**Hand-over after the site visit: pressure independent control valve**

The customer fits out heating and cooling coils in offices and hotels. Whenever one room's valve closes, the flow in all the others rises, and balancing takes days. They want one valve per coil that limits the flow to a set value, keeps it steady while the mains pressure changes, and throttles it on command. Plan for 50,000 a year.

**Duty**
- Settable from 0.12 to 1.2 m³/h, with an ordinary spanner, against marks at every 10%.
- Within 15% of the set flow at 25 to 400 kPa across the valve.
- Closed circuits, treated water with up to 50% glycol, -20 to 120 °C.
- 25 bar working pressure, 37.5 bar proof test.
- Shuts against 400 kPa.

**What it meets**
- Pipe unions: G1 male at both ends, on one axis.
- Actuators: M30 x 1.5. They seat on the valve's neck, push with 160 N over 4 mm, and expect the shut stem 11.5 mm above that seat. The full 4 mm must control the flow at every setting, and the valve must open when the push stops.
- Pressure probes: 1/8 inch needles, before and after the valve, used with the system running. The fitter must see which side is which.

**Room**
- At most 80 mm between the union faces.
- At most 40 mm below the pipe axis and 65 mm above it, without actuator.
- At most 25 mm from the pipe axis towards the wall.
- Under 0.8 kg, as only the pipes carry it.

**On site**
- Actuators come weeks after the pipes. Until then the valve needs hand control, and its setting must be covered.
- Wearing parts must come out with the valve left in the pipe.

**Our works**
We make valves and pipe fittings. Our forging tools open along one line and have no side punches. Assembly is by hand with small presses, so nothing can be joined blind inside the valve.

# The design

**What 1.2 m³/h at 25 kPa asks for**

The largest flow is 333 cm³/s. A 25 kPa drop gives water 7.1 m/s, so the control opening needs 47 mm² of effective area, and every other passage must be much larger. At 400 kPa the surplus has to be throttled elsewhere: 333 cm³/s x 375 kPa = 125 W. The valve therefore needs two throttles in series. One is set and moved by people and actuators; the other holds the pressure drop over the first.

**Two valves in one short body**

Side by side along the pipe, the regulator's 41 mm bowl and the control neck's 31 mm collar take 72 mm. An 80 mm body with 12 mm of thread at each end leaves 56 mm. So both go on one vertical axis, the regulator under the pipe and the control cartridge above it.

A 3 mm wall divides the body. Water enters below it, passes over the rim of a sliding sleeve, rises through a 13 mm seat and leaves through a window above the wall. The open sleeve gives π x 13.95 x 3.5 = 153 mm², against the 47 mm² needed.

**A regulator that feels 21 kPa**

The sleeve has to move on small pressure differences. A piston seal of 26 mm would drag nearly twice as much as the 14 mm sleeve seal, whose estimated drag is 0.7 to 1.2 N. Another 1.3 to 2.2 N is too much beside a spring of about 8 N, so a rolling diaphragm does the work.

Its fold lies between 22 and 30 mm, so it acts at 26 mm. Less the 13.95 mm sleeve, the area is 378 mm². The spring gives 7.8 N open and 8.9 N shut, and the fold adds up to an estimated 1.6 N, so before seal drag and rim force the regulated drop runs from 7.8/378 = 21 kPa to 10.5/378 = 28 kPa.

Inlet pressure must not push the sleeve. Its full wall would offer 30 mm² at the rim, or 12 N at 400 kPa. The rim is cut to a 0.15 mm land: 6.5 mm², at most 2.6 N. A PTFE band under a thin O-ring seals the sleeve with little drag.

The diaphragm is plain EPDM with a 0.8 mm web. Left free at 400 kPa it would carry 0.4 x 2/0.8 = 1 MPa and balloon. So when the plug shuts and the sleeve follows, the fold lies against the housing's roof, 0.2 mm above the sleeve's flange. Reverse pressure lays it on the closure's floor.

**Setting the flow without spending the stroke**

The simple way to limit flow is to limit the plug's lift. At 10% that leaves roughly 0.4 mm of a 4 mm stroke, and the actuator becomes an on-off switch.

Instead, width and height are separated. A half-tube skirt on a turning insert sets the outlet window's width; the plug carrier is a piston whose lower edge sets the height over 3.7 of the 4 mm, until the disc meets its seat. The insert's 17 mm hexagon turns it 117 degrees from 100% to 10%, and a steel pin in a track stops it at both ends of 125 degrees. At 25 bar the thrust is 866 N, so turning takes 866 N x 10.3 mm x 0.15 = 1.3 N m plus seal drag. The scale lies 0.1 mm below the neck's rim, so even when pressure takes up the insert's 0.1 mm of play it doesn't stand above the actuator's seat.

**Shutting with 160 N**

A rubber disc closes on a narrow brass crest. Pressure on the crest's 13.7 mm circle gives 59 N, 25 bar on the stem 31 N and the return spring 16 N, together 106 N. Friction and the rubber's bite bring the estimate to 120 N. The crest sinks 0.3 mm into the disc before metal meets metal, so a strong actuator can't crush the rubber. The spring pushes the stem up again with 10 to 16 N.

The crest wears too, and a pressed-in seat ring would stay in the body. So the ring screws into the dividing wall, with an O-ring under its flange. The flange is 18.6 mm wide and passes the 21 mm cartridge bore; a tube key with four lugs turns it. The regulator's sleeve shuts against the ring's lower face. At 400 kPa sleeve and water lift the ring with at most 0.4 x (378 + 72) = 180 N, while 1.5 N m on its M16 x 0.5 thread holds it down with about 500 N.

**Probes, cap and knob**

A small cock at each measuring point would need its own seat, spindle and seal. Two pierced rubber cores in a row close by themselves behind the needle, and a screwed cap with a soft washer is the second seal. Both ports face forward, away from the wall. Red and green tethers tell inlet from outlet and keep the caps.

A green nut on the actuator thread covers the setting. A knob screwed inside it pushes the stem. At 120 N it needs about 0.3 N m, taking 0.15 friction on its M26 thread.

**Forged, turned and moulded**

A cast body could have cored passages, but porosity is a risk at 37.5 bar. Body, regulator housing and closure are hot forged in CW617N brass. The body parts through both axes, so its bosses draw along the tool's opening line with 3 degrees of draft. It is forged solid, which means every passage has to be reached by a straight tool from outside.

The smaller brass pieces are turned from C360 bar, the gland and test ports from hexagon bar. Stem and sleeve are stainless steel, ground where seals run. Diaphragm, disc and cores are moulded EPDM, which suits hot water and glycol; any grease must be silicone, since mineral oil swells it. Nut, knob and scale are moulded PA6-GF30. The tethers are a vulcanised TPE, as a plain one may soften at 120 °C. At 50,000 a year the dies and moulds are worth having.

O-rings, PTFE band, stop pin, M4 washer and stem clip are bought.

**Two cartridges, built on the bench**

The seat ring, with its O-ring on, is screwed into the body through the neck. The stem, with its clip on, goes foot first through washer, spring and insert; then the carrier is pressed on, the disc snapped in and the gland screwed in. This cartridge drops into the neck, followed by stop pin, bonnet and scale.

Diaphragm and plate go on the sleeve, whose tail is rolled over to hold them. Seals, spring, sleeve, clamp ring, closure and drain screw fill the housing, which screws into the bowl. Test ports, tethers and caps follow, then the nut with its knob. Nothing is joined blind, and both cartridges come out with the body still in the pipe.

**Check against the hand-over note**

- Length: met, 72 of 80 mm.
- Below and above the pipe axis: met, 36 of 40 and 58 of 65 mm.
- Towards the wall: met, 20.5 of 25 mm.
- Mass: estimated at 0.67 kg against 0.8 kg; to be weighed.
- Unions, actuator thread, 11.5 mm closing height, 4 mm stroke: met.
- Control over the full stroke at every setting: missed by 0.3 mm, as the crest's bite leaves 4 - 0.3 = 3.7 mm. A lower crest would lose less, but the disc needs some bite to seal, so the customer must be asked to accept 3.7 mm. Control over that part is to be tested.
- Closing force: about 120 N against 160 N; force and tightness to be tested.
- Opening when released: to be tested against seal friction.
- Flow range and 10% marks: to be tested. The tick spacing is calculated and needs a flow rig.
- Steadiness within 15%: missed in the worst case, and to be tested. I estimate -8 to +10% from 30 kPa up, but 9 to 13% low at 25 kPa, where the open sleeve still takes part of the drop. This is the tightest target. Full seal drag and rim force would stretch the drop from (7.8 - 1.2)/378 = 17 kPa to (10.5 + 1.2 + 2.6)/378 = 38 kPa, or -16 to +23% about 25 kPa: a miss. The sleeve's drag and land must shrink, or the diaphragm grow, before release.
- Pressure: to be proved at 37.5 bar. The housing is 1.7 mm thick at its flats: 3.75 x 35.6/3.4 = 39 MPa. Its outer O-ring groove, with 1.6 mm of wall behind it, also carries the tightening, and the closure's 3.5 mm floor bends; both stresses must be worked out before release, and the proof test has to cover both.
- Temperature and glycol: to be tested.
- Spanner setting, covered setting and hand control: met.
- Service in the pipe: met from above for disc, seat ring and stem seals. The regulator, with the diaphragm, must drop 16 mm to leave the bowl, to 36 + 16 = 52 mm below the axis. Whether that space is free beyond the 40 mm is a question for the customer.
- Probing with the system running: the needle fits; how well the cores close behind it is to be tested.
- Forging and assembly limits: met.

Weak spots still open: neither brass resists dezincification, so the treated water matters; we need its analysis, or a resistant brass. The unreinforced diaphragm depends on its backing, and needs an endurance test or a fabric ply. The drain hole opens 5 mm above the closure's floor, so a little water stays behind; if it may freeze there, the hub must be slotted down to the floor, as lowering it that far would leave the screw only 1.5 mm of thread.

design.py (build123d, millimetres) builds the pieces and their assembly, and ends with product, the parts list, where each made piece names the folder of its shop programs. Its other words: bodies: what moves as one, the first standing still; joins: how the copies of a body hold; joints: a tree, each at 0 in the pose drawn; after: joints that move first; holds_by: the pair that keeps a setting, or hand, or load; flexible: thin and springy; stops: copies that meet at the end of a range; followers: pushed along until they touch; springs: their two ends; order: each copy with the way it comes from, and how far; show: about six seconds of the product at work; stands: false if it is held, hung or bolted down; mounted: what a wall, door or bench holds; comes_out: pulls right out; bends: pressed aside as the other moves; part_of: the larger machine; yearly: how many are made in a year; spec: the ratings, loads, sizes and flows of such a product. Part 1 of 2:

FILE: design.py
"""Pressure independent control valve, DN20: G1 ends, 25 bar, 0.12 to 1.2 m3/h at 25 to 400 kPa, flow from -X to +X."""
from math import cos, radians, tan

from build123d import *


# Turned outlines are lists of (diameter, height); a groove is (mouth diameter, root diameter, height, width).
# Names that end in _Z are heights above the valve's base.

# Threads: (major diameter, pitch)
G1, G1_4 = (33.25, 2.309), (13.16, 1.337)  # ISO 228: G1 ends for union nuts, which seal at the mouth; G1/4 test ports
ACTUATOR_M, CLOSING_HEIGHT = (30, 1.5), 11.5  # M30 x 1.5 actuator interface; the shut stem stands so high over the neck's rim
KNOB_M, BOWL_M, BONNET_M, GLAND_M, PORT_M, SCREW_M, SEAT_M = (26, 1.5), (35, 1), (25, 1), (14, 1), (10, 1), (6, 1), (16, 0.5)
RELIEF_W, RUN_OUT, LEAD_IN = 2, 1.5, 0.7  # behind and in front of a thread

# Seals, fits and movements
CORD, SEAL_W, SEAL_DEPTH, SEAL_STEP = 1.5, 2, 1.2, 0.6  # O-ring, its groove for 20 % squeeze, its bore over the thread
O_RINGS = {"Stem": (3.7, CORD), "Screw": (4, CORD), "Port": (11, CORD), "Gland": (12, CORD), "Sleeve": (14.5, 1), "Seat": (15, 1),
           "Insert": (18.5, CORD), "Nose": (23.5, CORD), "Bowl": (33, CORD)}  # bore and cord
EDGE, PLAY, PRESS = 0.5, 0.1, 0.04  # broken edge, running clearance, interference
STROKE, TRAVEL, PRESET = 4, 3.5, 125  # of the plug, of the regulator sleeve, and degrees of presetting

# Body, outside
LENGTH, PIPE_Z, PIPE_D, PIPE_BORE, MOUTH_D = 72, 36, 30, 24, 27.5
BARREL_D, BARREL_X, PIPE_X, THREAD_X = 32, 15, 22.2, 24
BOWL_D, BOWL_Z, SHOULDER_Z, COLUMN_D, COLUMN_Z = 41, 14, 28, 32.6, 33
WAIST_D, WAIST_Z, COLLAR_D, COLLAR_Z, CAP_Z, NECK_Z = 27.2, 54.5, 31, 56.5, 58.7, 65.5
NOTCHES, NOTCH_W, NOTCH_DEPTH = 6, 2, 0.4
PAD_AT, PAD_D, PAD_Y, PAD_ROUND, PAD_BLEND, RIB_X, RIB_W = (8, 44.5), 17, 17.5, 0.6, 1, 14, 2.4
ARROW_AT, ARROW_L, ARROW_W, ARROW_TAIL_W, ARROW_H = (-5.4, 47.6), 6, 4.4, 1.8, 0.6  # shows the way of the flow
PORTS, BOSS_D, BOSS_Y = [(-10.6, 32.5), (10.6, 28.5)], 17.5, 27.5  # x and z of the inlet and the outlet test port
DRAFT, BLEND, BOSS_BLEND, STOCK, END_STOCK = 3, 1.5, 1.2, 1, 2  # of the forging

# Body, inside
GALLERY_Z, CHAMBER_D, ROOF_Z = 22, 26, 33.5  # inlet chamber; the sleeve throttles against the seat ring, which ends flush with the turned roof
SEAT_D, SEAT_DEPTH, FLOOR_Z, CAGE_D, LEDGE_Z = 16.7, 1.3, 36.5, 21, 55  # seal bore for the seat ring's O-ring; cartridge bore, over the dividing wall
PIN_D, PIN_L, PIN_R, PIN_AT = 3, 4, 11.05, 90  # the presetting's stop pin lies half in the body and half in the insert's collar
INDEX_W, INDEX_DEPTH, INDEX_AT = 1, 0.3, -90  # the one notch in the neck's rim, against which the scale is read
WINDOW, WINDOW_R = [(-7, 4.5), (7, 4.5), (5.8, 6.5), (-5.8, 6.5)], 3  # centres and radius of a window's corners, from the pipe's axis
WINDOW_ENDS = {-1: -9.5, 1: 3.5}  # inner end of the inlet window, below that axis, and of the outlet window, above it
SENSE_D, SENSE_X = 1.5, 15.9  # brings the outlet's pressure to the gallery
TAP_D, TAP_DEPTH, TAP_HOLE_DEPTH, TAP_MOUTH_D = 11.8, 10, 12.5, 14.4  # G1/4 holes
TAPPING_D, TAPPING_AT, TAPPING_Y = 2.5, (4.3, 1.5), 7  # from each G1/4 hole into its pipe end

# Regulator
HOUSING_Z, HOUSING_AF, HOUSING_FLATS_H, CLOSURE_D, CLOSURE_AF = 3, 39, 10, 39, 37
SPIGOT_Z, NOSE_Z, NOSE_TOP_D, NOSE_SEAL_Z, VENT_Z = 20.5, 28.2, 18.4, 23.2, 21.5  # housing; its vent leads from the gallery to the spring
GUIDE_D, CUP_D = 16, 21  # the spring's pocket lies round the sleeve's guide
SLEEVE_SEAL_Z, SLEEVE_SEAL_D, SLEEVE_SEAL_W, BAND_T = 26.1, 16.3, 1.3, 0.3  # the O-ring presses a PTFE band on the sleeve: 0.7 to 1.2 N of drag
CLOSURE_H, DISH_D, DISH_H, SUMP_Z, HUB_D, HUB_Z, FORGED_R = 8.5, 29, 2.5, 6, 10, 11, 2
SCREW_L, SCREW_HEAD, SCREW_SLOT = 8.5, (9, 2.3), (1.2, 1.2)
SLEEVE_D, SLEEVE_BORE, RIM_LAND, FLANGE_T, STEP_D, TAIL_D = 14, 12.5, 0.15, 2.2, 16, 13.5
SLEEVE_STAKE = (15, 0.4)  # diameter and height of the sleeve's tail, rolled over after fitting
CLAMP_Z, FOLD_D, FOLD_H, FOLD_R = 11.2, (22, 30), 2, 0.3  # diaphragm, from its upper face
WEB_T = 0.8
ROOF_GAP, ROOF_CORNER = 0.2, 1.1  # the housing's roof lies close over the shut sleeve's flange and fold
BEAD_W, BEAD_H, BEAD_GAP, BEAD_ROOM, RING_LIP = 1, 2, 1.6, 1.5, 0.5  # the diaphragm's beads, and their grooves' depth and width
PLATE_T, FOOT_BORE, FOOT_SLOT = 2, 18, (6, 0.3)
REG_SPRING = dict(wire=0.9, outer=19, active_coils=3, free_length=36, fitted_length=11.8)  # 7.8 to 8.9 N; with the fold's 0 to 1.6 N it holds 21 to 28 kPa on 378 mm2
FLANGE_Z = CLAMP_Z + FLANGE_T

# Control cartridge
SEAT_BORE, SEAT_FLANGE_D, SEAT_FLANGE_T, CREST_H = 13, 18.6, 1, 0.3  # the crest sinks so far into the disc, then the carrier meets the flange
SEAT_SLOTS, SEAT_SLOT_R, SEAT_SLOT = 4, 7.7, (2, 0.5)  # for a tube key: number, inner radius, width and depth
DISC_D, DISC_T, DISC_RIM = 15, 2.5, (16.4, 1.3)  # its rim snaps behind the carrier's lip
CARRIER_T, CARRIER_HUB, CARRIER_VENT, CARRIER_STEP = 1.5, (7, 2.2), (1, 5), 91  # vent: diameter and radius; step: degrees from +X
STEM_D, SPIGOT_D, BUTTON_D, BUTTON_NECK, BUTTON_H = 4, 3.2, 3, (2, 1.2), 1  # the neck squeezes the disc's web
STEM_LEAD = (3.7, 0.4)  # diameter and length of the cone that leads the stem's shoulder through its O-ring
SKIRT_BORE, SKIRT_GAP, SKIRT_TURN = 19, 0.2, -25  # the skirt is half a tube; it sets the outlet window's width, and the plug its height
INSERT_COLLAR, SHANK_D, INSERT_AF, INSERT_TOP_Z = (22.2, PIN_L), 19, 17, 70
INSERT_SEAL_Z, SPRING_Z, SPRING_BORE = 51, 53.7, 8.5
STEM_SEAL_D, SEAL_RETAINER_D, SEAL_RETAINER_H = 6.5, 8, 1.6
GLAND_AF, GLAND_D, GLAND_H, GLAND_L, GLAND_BORE, GLAND_ROOF = 15, 16.8, 5.5, 6.5, 9.4, -1  # the presetting spanner passes over it
RETURN_SPRING = dict(wire=0.8, outer=8, active_coils=7, free_length=21, fitted_length=13.5)  # 10 to 16 N
WASHER, CLIP = (4.3, 9, 0.8), (3.2, 7, 0.6)  # bore, outside and thickness of ISO 7089 M4 and DIN 6799 3.2
SLOT, SCALE_D, SCALE_T, SCALE_BORE, SCALE_SLIT = (3, 1.5), 24.5, 1, 18.3, 1.5  # bonnet's spanner slot, scale ring
TICKS = [0, 23, 37, 52, 65, 75, 85, 95, 106, 117]  # degrees from wide open for 100, 90 ... 10 % of the flow
TICK_L, TICK_STEP, TICK_W, TICK_DEPTH = 2.6, 0.2, 0.6, 0.3  # the ticks shorten with the flow
GATE_FLAT = 0.4  # in the scale ring's rim, so that the gate's vestige clears the neck
DISC_Z = FLOOR_Z + SEAT_FLANGE_T + STROKE
CARRIER_Z = DISC_Z + DISC_T
RETAINER_Z = CARRIER_Z + CARRIER_T + CARRIER_HUB[1] + 2 * PLAY
SKIRT_Z, SCALE_Z = FLOOR_Z + SKIRT_GAP, NECK_Z - PLAY - SCALE_T
WASHER_Z = SPRING_Z + RETURN_SPRING["fitted_length"]
STEM_TOP_Z = NECK_Z + CLOSING_HEIGHT + STROKE
BONNET_Z = LEDGE_Z + INSERT_COLLAR[1] + PLAY

# Cap nut and knob
SKIRT_D, SKIRT_H, NUT_D, NUT_H, NUT_ROUND, NUT_AF, FLATS_H = 33.2, 6.8, 31.4, 18, 5.5, 29.6, 9
KNOB_D, KNOB_TOP_D, KNOB_TOP_Z, KNOB_ROUND = 24.1, 23.2, 94, 2
FLUTES, FLUTE_R, FLUTE_DEPTH, FLUTE_Z, FLUTE_LEAN = 12, 2.4, 0.6, 83, 3.5
KNOB_Z, BAND_H, NUT_STEP_H, WALL, RIB_T = 71.4, 4, 9.3, 2, 1.6

# Test ports, measured from the boss's face
PORT_AF, HEX_L, PORT_L, CAP_D, PORT_TURN = 15, 17.7, 30, 15.6, [25, -4]
TETHER_D, TETHER_T, TETHER_GAP, STRAP_W, STRAP_L, STRAP_BLEND = 20.5, 1.8, 2.6, 6.5, 17, 8
TAB_W, TAB_L, TAB_SLOT, TAB_BLEND, LUG_W, LUG_L = 9.3, 19.5, (3.3, 11.5, 14.5), 2, 5.3, 13
EYE_D, LIP_D, STUB_L, NOZZLE_L, PROBE_D = 12, 13.5, 9, 27, 3.5  # for a needle of 1/8 inch
CORE_BORE, CORE_D, CORE_L, CORE_BAND, RETAINER_L, PAD_T = 7, 8, 5, 1.5, 4, 1.5
CORE_SLACK = 4  # room for the rubber that the probe pushes aside
CAP_FOOT = HEX_L + SEAL_W + 1

UP = (Align.CENTER, Align.CENTER, Align.MIN)
CUT = Mode.SUBTRACT


def section(outline):
    """The half section of a turned shape, in the XZ plane."""
    return Face(Wire.make_polygon([(d / 2, 0, z) for d, z in outline]))


def turn(outline, mode=Mode.ADD):
    """Adds or cuts a solid of revolution about Z; its ends are flat."""
    ends = [(0, z) for d, z in (outline[-1], outline[0]) if d]
    revolve(section(outline + ends), Axis.Z, mode=mode)


def groove(mouth, root, z, width):
    revolve(section([(mouth, z), (root, z), (root, z + width), (mouth, z + width)]), Axis.Z, mode=CUT)


def flats(across, z, height):
    """Six spanner flats, one of them facing -Y."""
    with Locations((0, 0, z)), PolarLocations(across / 2, 6, 30):
        Box(5, across, height, align=(Align.MIN, Align.CENTER, Align.MIN), mode=CUT)


def minor(thread):
    return thread[0] - thread[1]


def tip(thread, z, way):
    """The chamfered start of an outside thread; way leads along it."""
    return [(thread[0] - 2 * LEAD_IN, z), (thread[0], z + way * LEAD_IN)]


def seal_bore(thread):
    return thread[0] + SEAL_STEP


def seal_groove(thread, z):
    """The relief behind a plug's thread, which also carries its O-ring."""
    return thread[0], seal_bore(thread) - 2 * SEAL_DEPTH, z, SEAL_W


def socket(thread, mouth, depth, way):
    """The hole for such a plug: lead-in, seal bore, thread and run-out."""
    d, bore = thread[0], seal_bore(thread)
    steps = [(bore + 0.6, 0), (bore, 0.4), (bore, SEAL_W), (d, SEAL_W), (d, depth - RUN_OUT), (minor(thread), depth - RUN_OUT), (minor(thread), depth)]
    return [(d, mouth + way * z) for d, z in steps]


def stem_seal(z):
    """Open seats for a retainer at z and the stem's O-ring over it, which the pressure pushes against solid metal."""
    step = z + SEAL_RETAINER_H
    return [(SEAL_RETAINER_D, step), (STEM_SEAL_D + 0.4, step), (STEM_SEAL_D, step + 0.3), (STEM_SEAL_D, step + SEAL_W)]


# ---- Body
PIPE_END = [(MOUTH_D + 2, LENGTH / 2), (G1[0], LENGTH / 2 - 1.9), (G1[0], THREAD_X)]
PIPE_HOLE = [(MOUTH_D, LENGTH / 2), (PIPE_BORE, LENGTH / 2 - 2), (PIPE_BORE, BARREL_X)]
NECK_END = [(ACTUATOR_M[0] - 2, NECK_Z), (ACTUATOR_M[0], NECK_Z - 0.6), (ACTUATOR_M[0], CAP_Z), (COLLAR_D, CAP_Z), (COLLAR_D, COLLAR_Z)]
NECK_RELIEF = (ACTUATOR_M[0], ACTUATOR_M[0] - 2, CAP_Z, 1.6)
NECK_HOLE = [(BONNET_M[0] + 2 * PLAY, NECK_Z), (BONNET_M[0] + 2 * PLAY, SCALE_Z - PLAY), (BONNET_M[0], SCALE_Z - PLAY), (BONNET_M[0], BONNET_Z + RUN_OUT), (minor(BONNET_M), BONNET_Z + RUN_OUT),
             (minor(BONNET_M), BONNET_Z), (INSERT_COLLAR[0] + 2 * PLAY, BONNET_Z), (INSERT_COLLAR[0] + 2 * PLAY, LEDGE_Z), (CAGE_D + 0.6, LEDGE_Z), (CAGE_D, LEDGE_Z - 0.8),
             (CAGE_D, FLOOR_Z), (SEAT_D + 0.6, FLOOR_Z), (SEAT_D, FLOOR_Z - 0.3), (SEAT_D, FLOOR_Z - SEAT_DEPTH)]
BOWL_HOLE = socket(BOWL_M, BOWL_Z, GALLERY_Z - BOWL_Z, 1) + [(CHAMBER_D + 0.8, GALLERY_Z), (CHAMBER_D, GALLERY_Z + 0.8), (CHAMBER_D, ROOF_Z)]
TAPPINGS = [(x + way * TAPPING_AT[0], z + TAPPING_AT[1]) for (x, z), way in zip(PORTS, (-1, 1))]


def make_forging():
    """The body as forged: parted in the XZ plane, with stock on its four ends and the two bosses."""
    column = [(0, BOWL_Z - 5), (BOWL_D, BOWL_Z - 5), (BOWL_D, SHOULDER_Z), (COLUMN_D, COLUMN_Z), (WAIST_D, WAIST_Z),
              (COLLAR_D, COLLAR_Z), (COLLAR_D + 2 * STOCK, COLLAR_Z + 1.1), (COLLAR_D + 2 * STOCK, NECK_Z + 5), (0, NECK_Z + 5)]
    arm = [(BARREL_D, BARREL_X - 1), (PIPE_D, BARREL_X + 1.5), (PIPE_D, PIPE_X), (G1[0], THREAD_X), (G1[0] + 2 * STOCK, THREAD_X + 1.2),
           (G1[0] + 2 * STOCK, LENGTH / 2 + 5), (0, LENGTH / 2 + 5)]
    with BuildPart() as forging:
        with BuildSketch(Plane.XZ) as upright:
            Polygon(*[(d / 2, z) for d, z in column], align=None)
            fillet(upright.vertices().filter_by_position(Axis.Y, SHOULDER_Z, COLUMN_Z), 5)
            fillet(upright.vertices().filter_by_position(Axis.Y, WAIST_Z, WAIST_Z), FORGED_R)
        revolve(axis=Axis.Z)
        with BuildSketch(Plane.XZ.shift_origin((0, 0, PIPE_Z))) as pipe:
            Polygon(*[(-x, -d / 2) for d, x in arm[::-1]], *[(x, -d / 2) for d, x in arm], align=None)
            fillet(pipe.vertices().filter_by_position(Axis.X, -BARREL_X - 2, BARREL_X + 2), 3)
        revolve(axis=Axis((0, 0, PIPE_Z), (1, 0, 0)))
        fillet(forging.edges(Select.NEW), BLEND)
        for x, z in PORTS:
            with Locations(Plane.XZ.shift_origin((x, 0, z))):
                Cone(BOSS_D / 2 + (BOSS_Y + STOCK) * tan(radians(DRAFT)), BOSS_D / 2, BOSS_Y + STOCK, align=UP)
            fillet(forging.edges(Select.NEW), BOSS_BLEND)
        with BuildPart(Plane.XZ.shift_origin((PAD_AT[0], 0, PAD_AT[1]))) as pad:
            Cone(PAD_D / 2 + PAD_Y * tan(radians(DRAFT)), PAD_D / 2, PAD_Y, align=UP)
            fillet(pad.edges().sort_by(Axis.Y)[0], PAD_ROUND)
            mirror(about=Plane.XZ)
        fillet(forging.edges(Select.NEW), PAD_BLEND)
        with BuildPart():
            with BuildSketch(Plane.XZ.offset(COLUMN_D / 2)), Locations(ARROW_AT):
                half = [(-ARROW_L / 2, ARROW_TAIL_W / 2), (0, ARROW_TAIL_W / 2), (0, ARROW_W / 2)]
                Polygon(*[(x, -z) for x, z in half], (ARROW_L / 2, 0), *half[::-1], align=None)
            extrude(amount=-COLUMN_D / 2, taper=-DRAFT)
            turn([(COLUMN_D + 2 * ARROW_H, COLUMN_Z), (WAIST_D + 2 * ARROW_H, WAIST_Z)], Mode.INTERSECT)
            mirror(about=Plane.XZ)
        with Locations((RIB_X, 0.5 - BARREL_D / 2, PIPE_Z + 2)):
            Cylinder(RIB_W / 2, 5)
        with BuildSketch(Plane.XZ), Locations((0, (BOWL_Z + NECK_Z) / 2)):
            Rectangle(LENGTH + 2 * END_STOCK, NECK_Z - BOWL_Z + 2 * END_STOCK)
        extrude(amount=BOSS_Y + 2 * STOCK, both=True, taper=DRAFT, mode=Mode.INTERSECT)
    return forging.part


def make_body():
    with BuildPart() as body:
        add(make_forging())
        with Locations((0, 0, BOWL_Z)):
            Box(50, 50, 5, align=(Align.CENTER, Align.CENTER, Align.MAX), mode=CUT)
        revolve(section(NECK_END + [(40, COLLAR_Z), (40, NECK_Z + 5), (0, NECK_Z + 5), (0, NECK_Z)]), Axis.Z, mode=CUT)
        groove(*NECK_RELIEF)
        turn(NECK_HOLE, CUT)
        turn(BOWL_HOLE, CUT)
        turn([(SEAT_M[0], ROOF_Z), (SEAT_M[0], FLOOR_Z)], CUT)
        for way, end in WINDOW_ENDS.items():
            axis = Axis((0, 0, PIPE_Z), (way, 0, 0))
            waste = [(0, BARREL_X)] + PIPE_HOLE[::-1] + PIPE_END + [(40, THREAD_X), (40, LENGTH), (0, LENGTH)]
            revolve(Plane(axis.position, (0, 0, 1), axis.direction) * section(waste), axis, mode=CUT)
            with BuildSketch(Plane.YZ.offset(end)):
                Polygon(*[(way * y, PIPE_Z + way * z) for y, z in WINDOW], align=None)
                offset(amount=WINDOW_R)
            extrude(amount=way * BARREL_X - end, mode=CUT)
        with Locations(*[Plane.XZ.shift_origin((x, 0, z)).offset(BOSS_Y) for x, z in PORTS]):
            Cylinder(BOSS_D / 2 + 1, 2 * STOCK, align=UP, mode=CUT)
            CounterSinkHole(seal_bore(G1_4) / 2, TAP_MOUTH_D / 2, SEAL_W, 90)
            Hole(G1_4[0] / 2, TAP_DEPTH)
            Hole(TAP_D / 2, TAP_HOLE_DEPTH)
        with Locations(*[Plane.XZ.shift_origin((x, 0, z)).offset(TAPPING_Y) for x, z in TAPPINGS]):
            Cylinder(TAPPING_D / 2, 10, align=UP, mode=CUT)
        with Locations((SENSE_X, 0, GALLERY_Z)):
            Cylinder(SENSE_D / 2, 3, align=UP, mode=CUT)
        with Locations((0, 0, COLLAR_Z - EDGE)), PolarLocations(COLLAR_D / 2 - NOTCH_DEPTH + NOTCH_W / 2, NOTCHES, 30):
            Cylinder(NOTCH_W / 2, CAP_Z - COLLAR_Z + EDGE, align=UP, mode=CUT)
        with Locations((0, 0, LEDGE_Z)), PolarLocations(PIN_R, 1, PIN_AT):
            Cylinder(PIN_D / 2, NECK_Z - LEDGE_Z, align=UP, mode=CUT)
        with Locations((0, 0, NECK_Z - INDEX_DEPTH)), PolarLocations(0, 1, INDEX_AT):
            Box(COLLAR_D, INDEX_W, INDEX_DEPTH, align=(Align.MIN, Align.CENTER, Align.MIN), mode=CUT)
    return body.part


# ---- Regulator housing, from its lower face
HOUSING_H, SPIGOT_H, NOSE_H, NOSE_D = BOWL_Z - HOUSING_Z, SPIGOT_Z - HOUSING_Z, NOSE_Z - HOUSING_Z, CHAMBER_D - PLAY
HOUSING_FLANGE = [(BOWL_D - 0.6, 0), (BOWL_D, 0.3), (BOWL_D, HOUSING_H)]
HOUSING_TOP = [(NOSE_TOP_D, NOSE_H), (NOSE_D, NOSE_H - 1.7), (NOSE_D, SPIGOT_H), *tip(BOWL_M, SPIGOT_H, -1), (BOWL_M[0], HOUSING_H), (BOWL_D, HOUSING_H)]
CLAMP_H, ROOM_H, CUP_H = (z - HOUSING_Z for z in (CLAMP_Z, FLANGE_Z + TRAVEL + ROOF_GAP, FLANGE_Z + REG_SPRING["fitted_length"]))
HOUSING_HOLE = socket(BOWL_M, 0, CLAMP_H, 1) + [(FOLD_D[1] + 2 * FOLD_R, CLAMP_H), (FOLD_D[1], CLAMP_H + FOLD_R), (FOLD_D[1], ROOM_H - ROOF_CORNER),
                                                (FOLD_D[1] - 2 * ROOF_CORNER, ROOM_H), (SLEEVE_D + 0.4, ROOM_H), (SLEEVE_D, ROOM_H + EDGE), (SLEEVE_D, NOSE_H)]
HOUSING_GROOVES = [seal_groove(BOWL_M, HOUSING_H), (NOSE_D, CHAMBER_D - 2 * SEAL_DEPTH, NOSE_SEAL_Z - HOUSING_Z, SEAL_W)]
SLEEVE_GROOVE = (SLEEVE_D, SLEEVE_SEAL_D, SLEEVE_SEAL_Z - HOUSING_Z, SLEEVE_SEAL_W)


def make_regulator_housing():
    """The brass ring under the bowl."""
    with BuildPart() as housing:
        turn(HOUSING_FLANGE + HOUSING_TOP[-2::-1])
        turn(HOUSING_HOLE, CUT)
        for g in HOUSING_GROOVES + [SLEEVE_GROOVE]:
            groove(*g)
        groove(GUIDE_D, CUP_D, ROOM_H, CUP_H - ROOM_H)
        flats(HOUSING_AF, 0, HOUSING_FLATS_H)
        with Locations(Plane.YZ.shift_origin((0, 0, VENT_Z - HOUSING_Z)).offset((GUIDE_D + CUP_D) / 4)):
            Cylinder(SENSE_D / 2, NOSE_D / 2, align=UP, mode=CUT)
    return housing.part


# ---- Bottom closure and its drain screw
CLOSURE_FLANGE = [(CLOSURE_D - 0.6, 0), (CLOSURE_D, 0.3), (CLOSURE_D, HOUSING_Z)]
CLOSURE_TOP = [*tip(BOWL_M, CLOSURE_H, -1), (BOWL_M[0], HOUSING_Z), (CLOSURE_D, HOUSING_Z)]
CLOSURE_DISH = [(DISH_D + 2, 0), (DISH_D - 3, DISH_H)]
CLOSURE_SUMP = [(HUB_D - 1, HUB_Z), (HUB_D + 1, SUMP_Z), (DISH_D - 2, SUMP_Z), (DISH_D, CLOSURE_H)]
SCREW = [*tip(SCREW_M, SCREW_L, -1), (SCREW_M[0], 0), (SCREW_HEAD[0], 0), (SCREW_HEAD[0], -SCREW_HEAD[1])]


def make_bottom_closure():
    with BuildPart() as closure:
        turn(CLOSURE_FLANGE + CLOSURE_TOP[-2::-1] + CLOSURE_SUMP[::-1])
        turn(CLOSURE_DISH, CUT)
        fillet([edge for z in (SUMP_Z, DISH_H) for edge in closure.edges().filter_by_position(Axis.Z, z, z)], FORGED_R)
        groove(*seal_groove(BOWL_M, HOUSING_Z))
        turn(socket(SCREW_M, DISH_H, HUB_Z - DISH_H + RUN_OUT, 1), CUT)
        flats(CLOSURE_AF, 0, HOUSING_Z)
    return closure.part


def make_centre_screw():
    with BuildPart() as screw:
        turn(SCREW)
        groove(*seal_groove(SCREW_M, 0))
        with Locations((0, 0, -SCREW_HEAD[1])):
            Box(SCREW_HEAD[0] + 1, *SCREW_SLOT, align=UP, mode=CUT)
    return screw.part


# ---- Sleeve and diaphragm from the face that clamps the beads, plate and clamp ring from their feet
SLEEVE_OD, SLEEVE_L, TAIL_L = SLEEVE_D - PLAY / 2, ROOF_Z - TRAVEL - CLAMP_Z, BEAD_GAP + PLATE_T
SLEEVE_TOP = [(SLEEVE_OD, SLEEVE_L), (SLEEVE_OD, FLANGE_T), (FOLD_D[0] - 2 * PLAY, FLANGE_T), (FOLD_D[0], FLANGE_T - PLAY)]
SLEEVE_FOOT = [(TAIL_D, -BEAD_GAP), (STEP_D, -BEAD_GAP), (STEP_D, 0), (FOLD_D[0] - 2 * FOLD_R, 0), (FOLD_D[0], FOLD_R)]
SLEEVE_HEAD = [(SLEEVE_STAKE[0], -TAIL_L - SLEEVE_STAKE[1]), (SLEEVE_STAKE[0], -TAIL_L), (TAIL_D, -TAIL_L)]
SLEEVE_HOLE = [(SLEEVE_OD - 2 * RIM_LAND, SLEEVE_L), (SLEEVE_BORE, SLEEVE_L - 0.6), (SLEEVE_BORE, -TAIL_L - 2)]
INNER_LIP_D, OUTER_LIP_D = STEP_D + 2 * BEAD_ROOM, FOLD_D[1] + 2 * RING_LIP
BEADS = [INNER_LIP_D / 2 - PLAY / 2 - BEAD_W, OUTER_LIP_D / 2 + PLAY / 2]  # their inner radii
PLATE_H, RING_H, LIP_RISE = CLAMP_Z - WEB_T - SUMP_Z, CLAMP_Z - WEB_T - CLOSURE_H, BEAD_GAP - WEB_T
PLATE = [(FOLD_D[0] - 2 * FOLD_R, PLATE_H), (FOLD_D[0], PLATE_H - FOLD_R), (FOLD_D[0], 0)]
PLATE_GROOVE = [(INNER_LIP_D, PLATE_H), (INNER_LIP_D, PLATE_H - LIP_RISE), (TAIL_D + PLAY / 2, PLATE_H - LIP_RISE), (TAIL_D + PLAY / 2, 0)]
PLATE_FOOT = [(FOOT_BORE, 0), (FOOT_BORE, PLATE_H - LIP_RISE - PLATE_T)]
RING = [(OUTER_LIP_D, RING_H), (OUTER_LIP_D, RING_H - LIP_RISE), (minor(BOWL_M) - PLAY, RING_H - LIP_RISE), (minor(BOWL_M) - PLAY, 0)]
RING_HOLE = [(FOLD_D[1] + 0.4, RING_H), (FOLD_D[1], RING_H - 0.2), (FOLD_D[1], 0)]


def make_regulator_sleeve(head=SLEEVE_HEAD):
    """Its flange takes the diaphragm's thrust. Its ground rim is sharp, so that the inlet's pressure doesn't push it, and enters the seal under a fitting cone."""
    with BuildPart() as sleeve:
        turn(SLEEVE_TOP + (head + SLEEVE_FOOT)[::-1])
        turn(SLEEVE_HOLE, CUT)
    return sleeve.part


def fold(depth):
    """The half section of all that lies more than depth under the diaphragm's upper face."""
    inner, outer = (d / 2 for d in FOLD_D)
    with BuildSketch() as under:
        with Locations((0, -depth)):
            Rectangle(BOWL_D / 2, 3 * FOLD_H, align=(Align.MIN, Align.MAX))
        with Locations(((inner + outer) / 2, 0)):
            SlotCenterToCenter(2 * FOLD_H, outer - inner - 2 * depth, rotation=90)
        fillet(under.vertices().filter_by(lambda v: v.Y <= 0 and 0 < v.X < BOWL_D / 2), FOLD_R + depth)
    return under.sketch


def make_diaphragm():
    """One rolling fold between two beads, 40 Shore A. Shutting the plug drives the sleeve shut, and the fold then lies on the housing's unbroken roof;
    reverse pressure lays it on the closure's floor. No gap beside it is over 0.3."""
    with BuildPart() as diaphragm:
        with BuildSketch(Plane.XZ):
            add(fold(0))
            add(fold(WEB_T), mode=CUT)
            with Locations((BEADS[0], 0)):
                Rectangle(BEADS[1] - BEADS[0], 5 * FOLD_H, align=(Align.MIN, Align.CENTER), mode=Mode.INTERSECT)
            with Locations(*[(r, 0) for r in BEADS]):
                Rectangle(BEAD_W, BEAD_H, align=(Align.MIN, Align.MAX))
        revolve(axis=Axis.Z)
    return diaphragm.part


def make_diaphragm_plate():
    """Its lip hooks the inner bead. Its foot stops the open sleeve on the closure's floor, and is slotted to let the water under the diaphragm."""
    with BuildPart() as plate:
        turn(PLATE)
        turn(PLATE_GROOVE, CUT)
        turn(PLATE_FOOT, CUT)
        Box(FOLD_D[1], *FOOT_SLOT, align=UP, mode=CUT)
    return plate.part


def make_clamp_ring():
    """Its lip hooks the outer bead; the closure turns on its greased back, so the bead isn't twisted."""
    with BuildPart() as ring:
        turn(RING)
        turn(RING_HOLE, CUT)
    return ring.part


# ---- Seat ring from the floor of the cartridge bore, plug and stem from the disc's upper face
SEAT_L, SEAT_H = FLOOR_Z - ROOF_Z, SEAT_FLANGE_T + CREST_H
SEAT_SPIGOT = [(SEAT_M[0] - 0.6, -SEAT_L), (SEAT_M[0], 0.3 - SEAT_L), (SEAT_M[0], 0), (SEAT_FLANGE_D, 0)]
SEAT_GROOVE = (SEAT_M[0], SEAT_D - 1.6, -SEAT_DEPTH, SEAT_DEPTH)
SEAT_CREST = [(SEAT_BORE + 0.7, SEAT_H), (SEAT_BORE + 1, SEAT_FLANGE_T), (SEAT_FLANGE_D, SEAT_FLANGE_T)]
SEAT_HOLE = [(SEAT_BORE + 0.2, SEAT_H), (SEAT_BORE, SEAT_FLANGE_T), (SEAT_BORE, -SEAT_L)]
CARRIER_D, CARRIER_H, STEP_W = CAGE_D - PLAY, CARRIER_T + CARRIER_HUB[1], CAGE_D - SKIRT_BORE
CARRIER = [(CARRIER_HUB[0], CARRIER_H), (CARRIER_HUB[0], CARRIER_T), (CARRIER_D, CARRIER_T), (CARRIER_D, -DISC_T)]
CARRIER_CUP, CARRIER_GROOVE = [(DISC_D, -DISC_T), (DISC_D, 0)], (DISC_D, DISC_RIM[0], -DISC_RIM[1], DISC_RIM[1])
STEM_OD, STEM_L = STEM_D - PLAY / 2, STEM_TOP_Z - CARRIER_Z
STEM_FOOT = [(BUTTON_NECK[0], -DISC_T), (BUTTON_D, -BUTTON_NECK[1] - EDGE), (BUTTON_D, 0), (SPIGOT_D + PRESS, 0.3), (SPIGOT_D + PRESS, CARRIER_H),
             (STEM_LEAD[0], CARRIER_H), (STEM_OD, CARRIER_H + STEM_LEAD[1])]
STEM_TOP = [(STEM_OD - 0.6, STEM_L), (STEM_OD, STEM_L - 0.8)]
STEM_GROOVES = [(BUTTON_D, BUTTON_NECK[0], -BUTTON_NECK[1], BUTTON_NECK[1]), (STEM_OD, CLIP[0], WASHER_Z + WASHER[2] - CARRIER_Z, CLIP[2] + 0.05)]
SEAL_RETAINER = [(SEAL_RETAINER_D - 0.2, SEAL_RETAINER_H), (SEAL_RETAINER_D + PRESS, SEAL_RETAINER_H - 0.3), (SEAL_RETAINER_D + PRESS, 0)]


def make_seat_ring():
    """Tightened to 1.5 N m; it screws out through the neck. The regulator's sleeve shuts against its lower face."""
    with BuildPart() as seat:
        turn(SEAT_SPIGOT + SEAT_CREST[::-1])
        turn(SEAT_HOLE, CUT)
        groove(*SEAT_GROOVE)
        with Locations((0, 0, SEAT_FLANGE_T - SEAT_SLOT[1])), PolarLocations(SEAT_SLOT_R, SEAT_SLOTS):
            Box(5, *SEAT_SLOT, align=(Align.MIN, Align.CENTER, Align.MIN), mode=CUT)
    return seat.part


def make_plug_carrier():
    """A piston whose edge sweeps the outlet window, so the whole stroke works at each preset. Half of it is stepped back for the skirt; a vent keeps the disc in its cup."""
    with BuildPart() as carrier:
        turn(CARRIER)
        turn(CARRIER_CUP, CUT)
        groove(*CARRIER_GROOVE)
        Hole(SPIGOT_D / 2)
        with BuildSketch():
            SlotArc(Edge.make_circle(CARRIER_D / 2, start_angle=CARRIER_STEP, end_angle=360 - CARRIER_STEP), STEP_W)
        extrude(amount=DISC_T, both=True, mode=CUT)
        with Locations((CARRIER_VENT[1], 0)):
            Hole(CARRIER_VENT[0] / 2)
    return carrier.part


def make_plug_disc():
    with BuildPart() as disc:
        turn([(DISC_D, 0), (DISC_D, DISC_T - DISC_RIM[1]), (DISC_RIM[0], DISC_T - DISC_RIM[1]), (DISC_RIM[0], DISC_T)])
        Cylinder(BUTTON_D, BUTTON_H, align=UP, mode=CUT)
        Hole(BUTTON_NECK[0] / 2 - 0.2)
    return disc.part


def make_stem():
    """With its clip on, it goes foot first through washer, spring and insert; then the carrier is pressed on its knurled seat."""
    with BuildPart() as stem:
        turn(STEM_FOOT + STEM_TOP[::-1])
        for g in STEM_GROOVES:
            groove(*g)
    return stem.part


def make_seal_retainer():
    with BuildPart() as retainer:
        turn(SEAL_RETAINER)
        Hole(STEM_D / 2 + PLAY)
    return retainer.part


# ---- Presetting insert, from the foot of its skirt
INSERT_OD, INSERT_L, COLLAR_H, HEX_H = CAGE_D - PLAY, INSERT_TOP_Z - SKIRT_Z, LEDGE_Z - SKIRT_Z, SCALE_Z - SKIRT_Z
INSERT_SKIRT = [(INSERT_OD, 0), (INSERT_OD, COLLAR_H), (INSERT_COLLAR[0], COLLAR_H), (INSERT_COLLAR[0], COLLAR_H + INSERT_COLLAR[1])]
INSERT_SHANK = [(SHANK_D - PLAY - 1, INSERT_L), (SHANK_D - PLAY, INSERT_L - 1), (SHANK_D - PLAY, COLLAR_H + INSERT_COLLAR[1]), INSERT_SKIRT[-1]]
PLUG_ROOF = CARRIER_Z + CARRIER_T - SKIRT_Z
INSERT_CAGE = [(SKIRT_BORE + 2 * EDGE, 0), (SKIRT_BORE, EDGE), (SKIRT_BORE, PLUG_ROOF), (SEAL_RETAINER_D, PLUG_ROOF), *stem_seal(RETAINER_Z - SKIRT_Z)]
INSERT_HOLE = socket(GLAND_M, INSERT_L, GLAND_L + 2, -1) + [(SPRING_BORE, INSERT_L - GLAND_L - 2), (SPRING_BORE, SPRING_Z - SKIRT_Z)]
INSERT_GROOVE = (INSERT_OD, CAGE_D - 2 * SEAL_DEPTH, INSERT_SEAL_Z - SKIRT_Z, SEAL_W)
SCALE_GROOVE = (SHANK_D, SCALE_BORE - PLAY, HEX_H, SCALE_T + 0.3)
TRACK_R, TRACK_DEPTH, TRACK = PIN_R - PLAY / 2, PIN_L + 0.3, (PIN_AT - SKIRT_TURN, PIN_AT - SKIRT_TURN + PRESET)  # the stop pin's track, and its end angles


def make_presetting_insert():
    """Its own hexagon takes the spanner. It turns with about 1.7 N m at 25 bar, and the ends of the pin's track bear 15 N m."""
    with BuildPart() as insert:
        turn(INSERT_SKIRT + INSERT_SHANK[-2::-1])
        turn(INSERT_CAGE, CUT)
        turn(INSERT_HOLE, CUT)
        Hole(STEM_D / 2)
        for g in (INSERT_GROOVE, SCALE_GROOVE):
            groove(*g)
        flats(INSERT_AF, HEX_H, INSERT_L - HEX_H)
        with Locations((INSERT_AF / 2, 0, HEX_H)):  # a seventh flat, so that the scale ring fits one way only
            Box(5, INSERT_AF, INSERT_L, align=(Align.MIN, Align.CENTER, Align.MIN), mode=CUT)
        with BuildSketch(Plane.XY.offset(COLLAR_H + PIN_L)):
            SlotArc(Edge.make_circle(TRACK_R, start_angle=TRACK[0], end_angle=TRACK[1]), PIN_D)
        extrude(amount=-TRACK_DEPTH, mode=CUT)
        Box(CAGE_D, CAGE_D, PLUG_ROOF, align=(Align.MIN, Align.CENTER, Align.MIN), mode=CUT)
    return insert.part


# ---- Gland and bonnet, from the faces that seat
GLAND_PLUG = [*tip(GLAND_M, -GLAND_L, 1), (GLAND_M[0], 0), (GLAND_D, 0)]
GLAND_CROWN = [(GLAND_AF - 1, GLAND_H), (GLAND_D, GLAND_H - 1)]
GLAND_HOLE = [(GLAND_BORE, -GLAND_L), (GLAND_BORE, GLAND_ROOF), (SEAL_RETAINER_D, GLAND_ROOF), *stem_seal(GLAND_ROOF)]
BONNET_H, BONNET_NOSE = SCALE_Z - PLAY - BONNET_Z, RUN_OUT + 0.2
BONNET = [(minor(BONNET_M) - 0.3, 0), (minor(BONNET_M) - 0.3, BONNET_NOSE), (BONNET_M[0], BONNET_NOSE + EDGE), (BONNET_M[0], BONNET_H)]


def make_gland():
    """Its hole is wider than the insert's, which alone guides the stem."""
    with BuildPart() as gland:
        turn(GLAND_PLUG + GLAND_CROWN[::-1])
        flats(GLAND_AF, 0, GLAND_H)
        groove(*seal_groove(GLAND_M, -SEAL_W))
        turn(GLAND_HOLE, CUT)
        Hole((STEM_D + PLAY) / 2)
    return gland.part


def make_bonnet():
    """Tightened to 15 N m on a ledge in the neck; it traps the insert's collar and the stop pin."""
    with BuildPart() as bonnet:
        turn(BONNET)
        Hole(SHANK_D / 2)
        with Locations((0, 0, BONNET_H - SLOT[1])):
            Box(BONNET_M[0] + 1, *SLOT, align=UP, mode=CUT)
    return bonnet.part


def make_scale_ring():
    """Keyed by the insert's flats and slit so that it snaps under their corners, it lies inside the neck's rim, on which the actuator seats."""
    with BuildPart() as ring:
        with BuildSketch():
            Circle(SCALE_D / 2)
            with BuildSketch(mode=CUT):
                RegularPolygon((INSERT_AF + PLAY) / 2, 6, major_radius=False)
                Circle(SCALE_BORE / 2, mode=Mode.INTERSECT)
                with Locations(((INSERT_AF + PLAY) / 2, 0)):
                    Rectangle(5, INSERT_AF, align=(Align.MIN, Align.CENTER), mode=CUT)
            Rectangle(SCALE_D, SCALE_SLIT, align=(Align.MAX, Align.CENTER), mode=CUT)
            with Locations((0, SCALE_D / 2)):
                Rectangle(SCALE_D, 2 * GATE_FLAT, mode=CUT)
        extrude(amount=SCALE_T)
        for n, angle in enumerate(TICKS):
            with Locations((0, 0, SCALE_T)), PolarLocations(SCALE_D / 2 - TICK_L + n * TICK_STEP, 1, INDEX_AT - SKIRT_TURN + angle):
                Box(TICK_L, TICK_W, TICK_DEPTH, align=(Align.MIN, Align.CENTER, Align.MAX), mode=CUT)
    return ring.part


# ---- Cap nut and knob, from their lower faces
NUT_THREAD_H, LIP_H = NECK_Z - CAP_Z, KNOB_Z + BAND_H - CAP_Z
NUT_HOLE = [(ACTUATOR_M[0], 0), (ACTUATOR_M[0], NUT_THREAD_H), (ACTUATOR_M[0] - 2, NUT_THREAD_H + 0.6), (ACTUATOR_M[0] - 2, NUT_STEP_H - 1), (KNOB_M[0], NUT_STEP_H),
            (KNOB_M[0], LIP_H), (KNOB_D + 0.4, LIP_H), (KNOB_D + 0.4, NUT_H)]
KNOB_H = KNOB_TOP_Z - KNOB_Z
KNOB_ROOM = [(KNOB_D - 2 * WALL + 0.2, 0), (KNOB_TOP_D - 2 * WALL, KNOB_H - WALL)]


def make_cap_nut():
    with BuildPart() as nut:
        with BuildSketch(Plane.XZ):
            with BuildLine():
                side = Polyline((KNOB_D / 2 + 0.7, NUT_H), (0, NUT_H), (0, 0), (SKIRT_D / 2, 0), (SKIRT_D / 2 - 0.1, SKIRT_H), (NUT_D / 2 + 0.1, SKIRT_H + 1.2), (NUT_D / 2, NUT_H - NUT_ROUND))
                TangentArc(side @ 1, side @ 0, tangent=side % 1)
            make_face()
        revolve(axis=Axis.Z)
        with Locations((0, 0, FLATS_H)), PolarLocations(NUT_AF / 2 + 0.1, 6, 30):
            Box(3, NUT_AF / 2, NUT_H, rotation=(0, -1, 0), align=(Align.MIN, Align.CENTER, Align.MIN), mode=CUT)
        turn(NUT_HOLE, CUT)
    return nut.part


def make_knob():
    """Four ribs meet in a post that pushes the stem."""
    post = STEM_TOP_Z - KNOB_Z
    with BuildPart() as knob:
        turn([(KNOB_M[0], 0), (KNOB_M[0], BAND_H), (KNOB_D, BAND_H), (KNOB_TOP_D, KNOB_H)])
        fillet(knob.edges().sort_by(Axis.Z)[-1], KNOB_ROUND)
        with Locations((0, 0, FLUTE_Z - KNOB_Z)), PolarLocations(KNOB_D / 2 - 0.2 - FLUTE_DEPTH + FLUTE_R, FLUTES, 180 / FLUTES), Locations(Rot(0, -FLUTE_LEAN, 0)):
            Sphere(FLUTE_R, mode=CUT)
            Cylinder(FLUTE_R, KNOB_H, align=UP, mode=CUT)
        turn(KNOB_ROOM, CUT)
        fillet(knob.edges(Select.LAST).sort_by(Axis.Z)[-1], WALL / 2)
        for angle in (0, 90):
            with BuildSketch(Plane.XY.offset(post)):
                Rectangle(STEM_D + 1, RIB_T - 0.1, rotation=angle)
            with BuildSketch(Plane.XY.offset(KNOB_H - WALL)):
                Rectangle(KNOB_TOP_D - 4 * WALL, RIB_T + 0.1, rotation=angle)
            loft()
    return knob.part


# ---- Test ports, along Z from the boss's face
PORT_CORNERS, CAP_GROOVE_H = PORT_AF / cos(radians(30)), HEX_L + TETHER_T + TETHER_GAP
PORT_STUB = [(G1_4[0] - 2, -STUB_L), (G1_4[0], 1 - STUB_L), (G1_4[0], 0), (PORT_CORNERS - 1, 0), (PORT_CORNERS, 0.3)]
PORT_NOZZLE = [*tip(PORT_M, NOZZLE_L, -1), (PORT_M[0], CAP_FOOT), (LIP_D, CAP_FOOT), (LIP_D, HEX_L), (PORT_AF, HEX_L), (PORT_CORNERS, HEX_L - 0.7)]
STUB_GROOVE = seal_groove(G1_4, -SEAL_W)
NOZZLE_GROOVES = [(LIP_D, EYE_D - PLAY, HEX_L, SEAL_W), (PORT_M[0], PORT_M[0] - 1.6, CAP_FOOT, RELIEF_W)]
CORE_ROOM = RETAINER_L + CORE_SLACK + 2 * CORE_L
CAP_L, CAP_ROOF = PORT_L - CAP_FOOT, NOZZLE_L + PAD_T - 0.25 - CAP_FOOT
CAP_OUTSIDE = [(LIP_D - 0.6, 0), (LIP_D, 0.3), (LIP_D, CAP_GROOVE_H + SEAL_W - CAP_FOOT), (CAP_D, CAP_GROOVE_H + SEAL_W - CAP_FOOT), (CAP_D, CAP_L - 0.7), (CAP_D - 1.4, CAP_L)]
CAP_GROOVE, CAP_RELIEF = (LIP_D, EYE_D - PLAY, CAP_GROOVE_H - CAP_FOOT, SEAL_W), (PORT_M[0], PORT_M[0] + 0.4, CAP_ROOF - RELIEF_W, RELIEF_W)
RETAINER = [(CORE_BORE - 0.5, RETAINER_L), (CORE_BORE + PRESS, RETAINER_L - EDGE), (CORE_BORE + PRESS, 0)]


def make_test_port():
    with BuildPart() as port:
        turn(PORT_STUB + PORT_NOZZLE[::-1])
        flats(PORT_AF, 0, HEX_L)
        for g in [STUB_GROOVE] + NOZZLE_GROOVES:
            groove(*g)
        Hole(PROBE_D / 2)
        with Locations((0, 0, -STUB_L)):
            Cylinder(CORE_BORE / 2, CORE_ROOM, align=UP, mode=CUT)
    return port.part


def make_port_cap():
    """Its head is diamond knurled."""
    with BuildPart() as cap:
        turn(CAP_OUTSIDE)
        Cylinder(PORT_M[0] / 2, CAP_ROOF, align=UP, mode=CUT)
        groove(*CAP_GROOVE)
        groove(*CAP_RELIEF)
    return cap.part


def make_port_core():
    """A funnel leads the probe to a needle prick that closes by itself and has no width"""
    with BuildPart() as core:
        turn([(CORE_BORE - 2, 0), (CORE_D, (CORE_L - CORE_BAND) / 2), (CORE_D, (CORE_L + CORE_BAND) / 2), (CORE_BORE - 2, CORE_L)])
        turn([(PROBE_D + EDGE, CORE_L), (EDGE, CORE_L / 2)], CUT)
    return core.part


def make_core_retainer():
    """Its seat is knurled."""
    with BuildPart() as retainer:
        turn(RETAINER)
        Hole(PROBE_D / 2)
    return retainer.part


def make_cap_washer():
    with BuildPart() as washer:
        Cylinder(PORT_M[0] / 2 + 0.1, PAD_T, align=UP)
    return washer.part


def make_tether():
    """Two eyes on a folded strap; the front one has a slotted tab for a tag."""
    pitch, top = TETHER_T + TETHER_GAP, (Align.CENTER, Align.MIN)
    with BuildPart() as tether:
        for z, width, length in ((0, LUG_W, LUG_L), (pitch, TAB_W, TAB_L)):
            with BuildSketch(Plane.XY.offset(z)) as eye:
                Circle(TETHER_D / 2)
                Rectangle(STRAP_W, STRAP_L, align=top)
                fillet(eye.vertices().filter_by(lambda v: 1 < v.Y < TETHER_D / 2), STRAP_BLEND)
                SlotArc(Edge.make_line((0, 0), (0, width / 2 - length)), width)
                Circle(EYE_D / 2, mode=CUT)
                if z:
                    fillet(eye.vertices().filter_by(lambda v: -TETHER_D / 2 < v.Y < -1), TAB_BLEND)
                    SlotArc(Edge.make_line((0, -TAB_SLOT[1]), (0, -TAB_SLOT[2])), TAB_SLOT[0], mode=CUT)
            extrude(amount=TETHER_T)
        end = tether.faces().filter_by(Axis.Y).group_by(Axis.Y)[-1].sort_by(Axis.Z)[0]
        revolve(end, Axis((0, STRAP_L, (pitch + TETHER_T) / 2), (1, 0, 0)), 180)
        back, *_, front = tether.faces().sort_by(Axis.Z)
        fold = tether.faces().filter_by(GeomType.CYLINDER).sort_by(Axis.Y)[-1]
        rim = ShapeList(edge for face in (back, fold, front) for edge in face.outer_wire().edges())
        fillet(rim - rim.filter_by(Axis.X), EDGE)
    return tether.part


# ---- Springs and bought parts
def make_spring(wire, outer, fitted_length, **_):
    with BuildPart() as spring:
        Cylinder(outer / 2, fitted_length, align=UP)
        Hole(outer / 2 - wire)
    return spring.part


def make_washer(bore, outside, thickness):
    with BuildPart() as washer:
        Cylinder(outside / 2, thickness, align=UP)
        Hole(bore / 2)
    return washer.part


def make_clip():
    with BuildPart() as clip:
        add(make_washer(*CLIP))
        Box(CLIP[1], 0.85 * CLIP[0], CLIP[2], align=(Align.MIN, Align.CENTER, Align.MIN), mode=CUT)
    return clip.part


def make_stop_pin():
    with BuildPart() as pin:
        Cylinder(PIN_D / 2, PIN_L, align=UP)
        chamfer(pin.edges().filter_by(GeomType.CIRCLE), 0.3)
    return pin.part


def make_o_ring(bore, cord):
    with BuildPart() as ring:
        Torus((bore + cord) / 2, cord / 2)
    return ring.part


def at(z, angle=0):
    return Location((0, 0, z), (0, 0, angle))


def on_ports(height):
    """A place on each test port, so far out from its boss."""
    return [Location((x, -BOSS_Y - height, z), (90, 0, angle)) for (x, z), angle in zip(PORTS, PORT_TURN)]

if __name__ == "__main__":
    o_ring = {name: at(SEAL_W / 2) * make_o_ring(*size) for name, size in O_RINGS.items()}
    port, core, retainer = make_test_port(), make_port_core(), make_core_retainer()
    port_cap, cap_washer, tether = make_port_cap(), make_cap_washer(), make_tether()
    seal_retainer = make_seal_retainer()
    assembly = Compound(children=[
        at(0) * make_body(),  # Body-1
        at(FLOOR_Z) * make_seat_ring(),  # Seat ring-1
        at(FLOOR_Z - (SEAT_DEPTH + SEAL_W) / 2) * o_ring["Seat"],  # Seat O-ring-1
        at(SKIRT_Z, SKIRT_TURN) * make_presetting_insert(),  # Presetting insert-1
        at(INSERT_SEAL_Z) * o_ring["Insert"],  # Insert O-ring-1
        at(RETAINER_Z + SEAL_RETAINER_H) * o_ring["Stem"],  # Stem O-ring-1
        at(RETAINER_Z) * seal_retainer,  # Seal retainer-1
        at(CARRIER_Z) * make_stem(),  # Stem-1
        at(CARRIER_Z, SKIRT_TURN) * make_plug_carrier(),  # Plug carrier-1
        at(DISC_Z) * make_plug_disc(),  # Plug disc-1
        at(SPRING_Z) * make_spring(**RETURN_SPRING),  # Return spring-1
        at(WASHER_Z) * make_washer(*WASHER),  # Spring washer-1
        at(WASHER_Z + WASHER[2]) * make_clip(),  # Stem clip-1
        at(INSERT_TOP_Z) * make_gland(),  # Gland-1
        at(INSERT_TOP_Z - SEAL_W) * o_ring["Gland"],  # Gland O-ring-1
        at(INSERT_TOP_Z + GLAND_ROOF + SEAL_RETAINER_H) * o_ring["Stem"],  # Stem O-ring-2
        at(INSERT_TOP_Z + GLAND_ROOF) * seal_retainer,  # Seal retainer-2
        at(LEDGE_Z, PIN_AT) * Pos(PIN_R, 0) * make_stop_pin(),  # Stop pin-1
        at(BONNET_Z) * make_bonnet(),  # Bonnet-1
        at(SCALE_Z, SKIRT_TURN) * make_scale_ring(),  # Scale ring-1
        at(CAP_Z) * make_cap_nut(),  # Cap nut-1
        at(KNOB_Z) * make_knob(),  # Knob-1
        at(HOUSING_Z) * make_regulator_housing(),  # Regulator housing-1
        at(BOWL_Z) * o_ring["Bowl"],  # Bowl O-ring-1
        at(NOSE_SEAL_Z) * o_ring["Nose"],  # Nose O-ring-1
        at(SLEEVE_SEAL_Z + (SLEEVE_SEAL_W - SEAL_W) / 2) * o_ring["Sleeve"],  # Sleeve O-ring-1
        at(SLEEVE_SEAL_Z + PLAY) * make_washer(SLEEVE_OD, SLEEVE_OD + 2 * BAND_T, SLEEVE_SEAL_W - PLAY),  # Sleeve seal band-1
        at(CLAMP_Z) * make_regulator_sleeve(),  # Regulator sleeve-1
        at(CLAMP_Z) * make_diaphragm(),  # Diaphragm-1
        at(SUMP_Z) * make_diaphragm_plate(),  # Diaphragm plate-1
        at(FLANGE_Z) * make_spring(**REG_SPRING),  # Regulator spring-1
        at(CLOSURE_H) * make_clamp_ring(),  # Clamp ring-1
        at(0) * make_bottom_closure(),  # Bottom closure-1
        at(HOUSING_Z) * o_ring["Bowl"],  # Bowl O-ring-2
        at(DISH_H) * make_centre_screw(),  # Centre screw-1
        at(DISH_H) * o_ring["Screw"],  # Screw O-ring-1
        *[place * port for place in on_ports(0)],  # Test port
        *[place * o_ring["Port"] for place in on_ports(-SEAL_W)],  # Port O-ring
        *[place * retainer for place in on_ports(-STUB_L)],  # Core retainer
        *[place * core for k in (2, 1) for place in on_ports(CORE_ROOM - STUB_L - k * CORE_L)],  # Port core
        *[place * port_cap for place in on_ports(CAP_FOOT)],  # Port cap
        *[place * cap_washer for place in on_ports(CAP_FOOT + CAP_ROOF - PAD_T)],  # Cap washer
        on_ports(HEX_L + PLAY)[0] * tether,  # Red tether-1
        on_ports(HEX_L + PLAY)[1] * tether,  # Green tether-1
    ])


def thread(size, male, start, end, place=Location()):
    return {"male": male, "d": size[0], "pitch": size[1], "from": list((place * at(start)).position), "to": list((place * at(end)).position)}


THREADS = {
    "Body": [thread(ACTUATOR_M, True, CAP_Z + NECK_RELIEF[3], NECK_Z), thread(BONNET_M, False, BONNET_Z + RUN_OUT, SCALE_Z - PLAY), thread(BOWL_M, False, BOWL_Z + SEAL_W, GALLERY_Z - RUN_OUT),
             thread(SEAT_M, False, ROOF_Z, FLOOR_Z - SEAT_DEPTH),
             *[thread(G1_4, False, -TAP_DEPTH, -SEAL_W, place) for place in on_ports(0)],
             *[thread(G1, True, THREAD_X, LENGTH / 2, Location((0, 0, PIPE_Z), (0, angle, 0))) for angle in (-90, 90)]],
    "Regulator housing": [thread(BOWL_M, True, HOUSING_H + SEAL_W, SPIGOT_H), thread(BOWL_M, False, SEAL_W, CLAMP_H - RUN_OUT)],
    "Bottom closure": [thread(BOWL_M, True, HOUSING_Z + SEAL_W, CLOSURE_H), thread(SCREW_M, False, DISH_H + SEAL_W, HUB_Z)],
    "Centre screw": [thread(SCREW_M, True, SEAL_W, SCREW_L)],
    "Seat ring": [thread(SEAT_M, True, -SEAT_L, -SEAT_DEPTH)],
    "Presetting insert": [thread(GLAND_M, False, INSERT_L - GLAND_L - EDGE, INSERT_L - SEAL_W)],
    "Gland": [thread(GLAND_M, True, -GLAND_L, -SEAL_W)],
    "Bonnet": [thread(BONNET_M, True, BONNET_NOSE, BONNET_H)],
    "Test port": [thread(G1_4, True, -STUB_L, -SEAL_W), thread(PORT_M, True, CAP_FOOT + RELIEF_W, NOZZLE_L)],
    "Port cap": [thread(PORT_M, False, 0, CAP_ROOF - RELIEF_W)],
    "Cap nut": [thread(ACTUATOR_M, False, 0, NUT_THREAD_H), thread(KNOB_M, False, NUT_STEP_H, LIP_H)],
    "Knob": [thread(KNOB_M, True, 0, BAND_H)],
}


def made(material, finish, *names, **more):
    return {name: {"folder": name.lower().replace(" ", "_"), "material": material, "finish": finish, "threads": THREADS.get(name, []), **more} for name in names}


def put(copy, way=None, travel=60, **more):
    return {"put": [copy], **({"from": way, "travel": travel} if way else {}), **more}


FORGED, BAR = "brass CW617N", "brass C360"
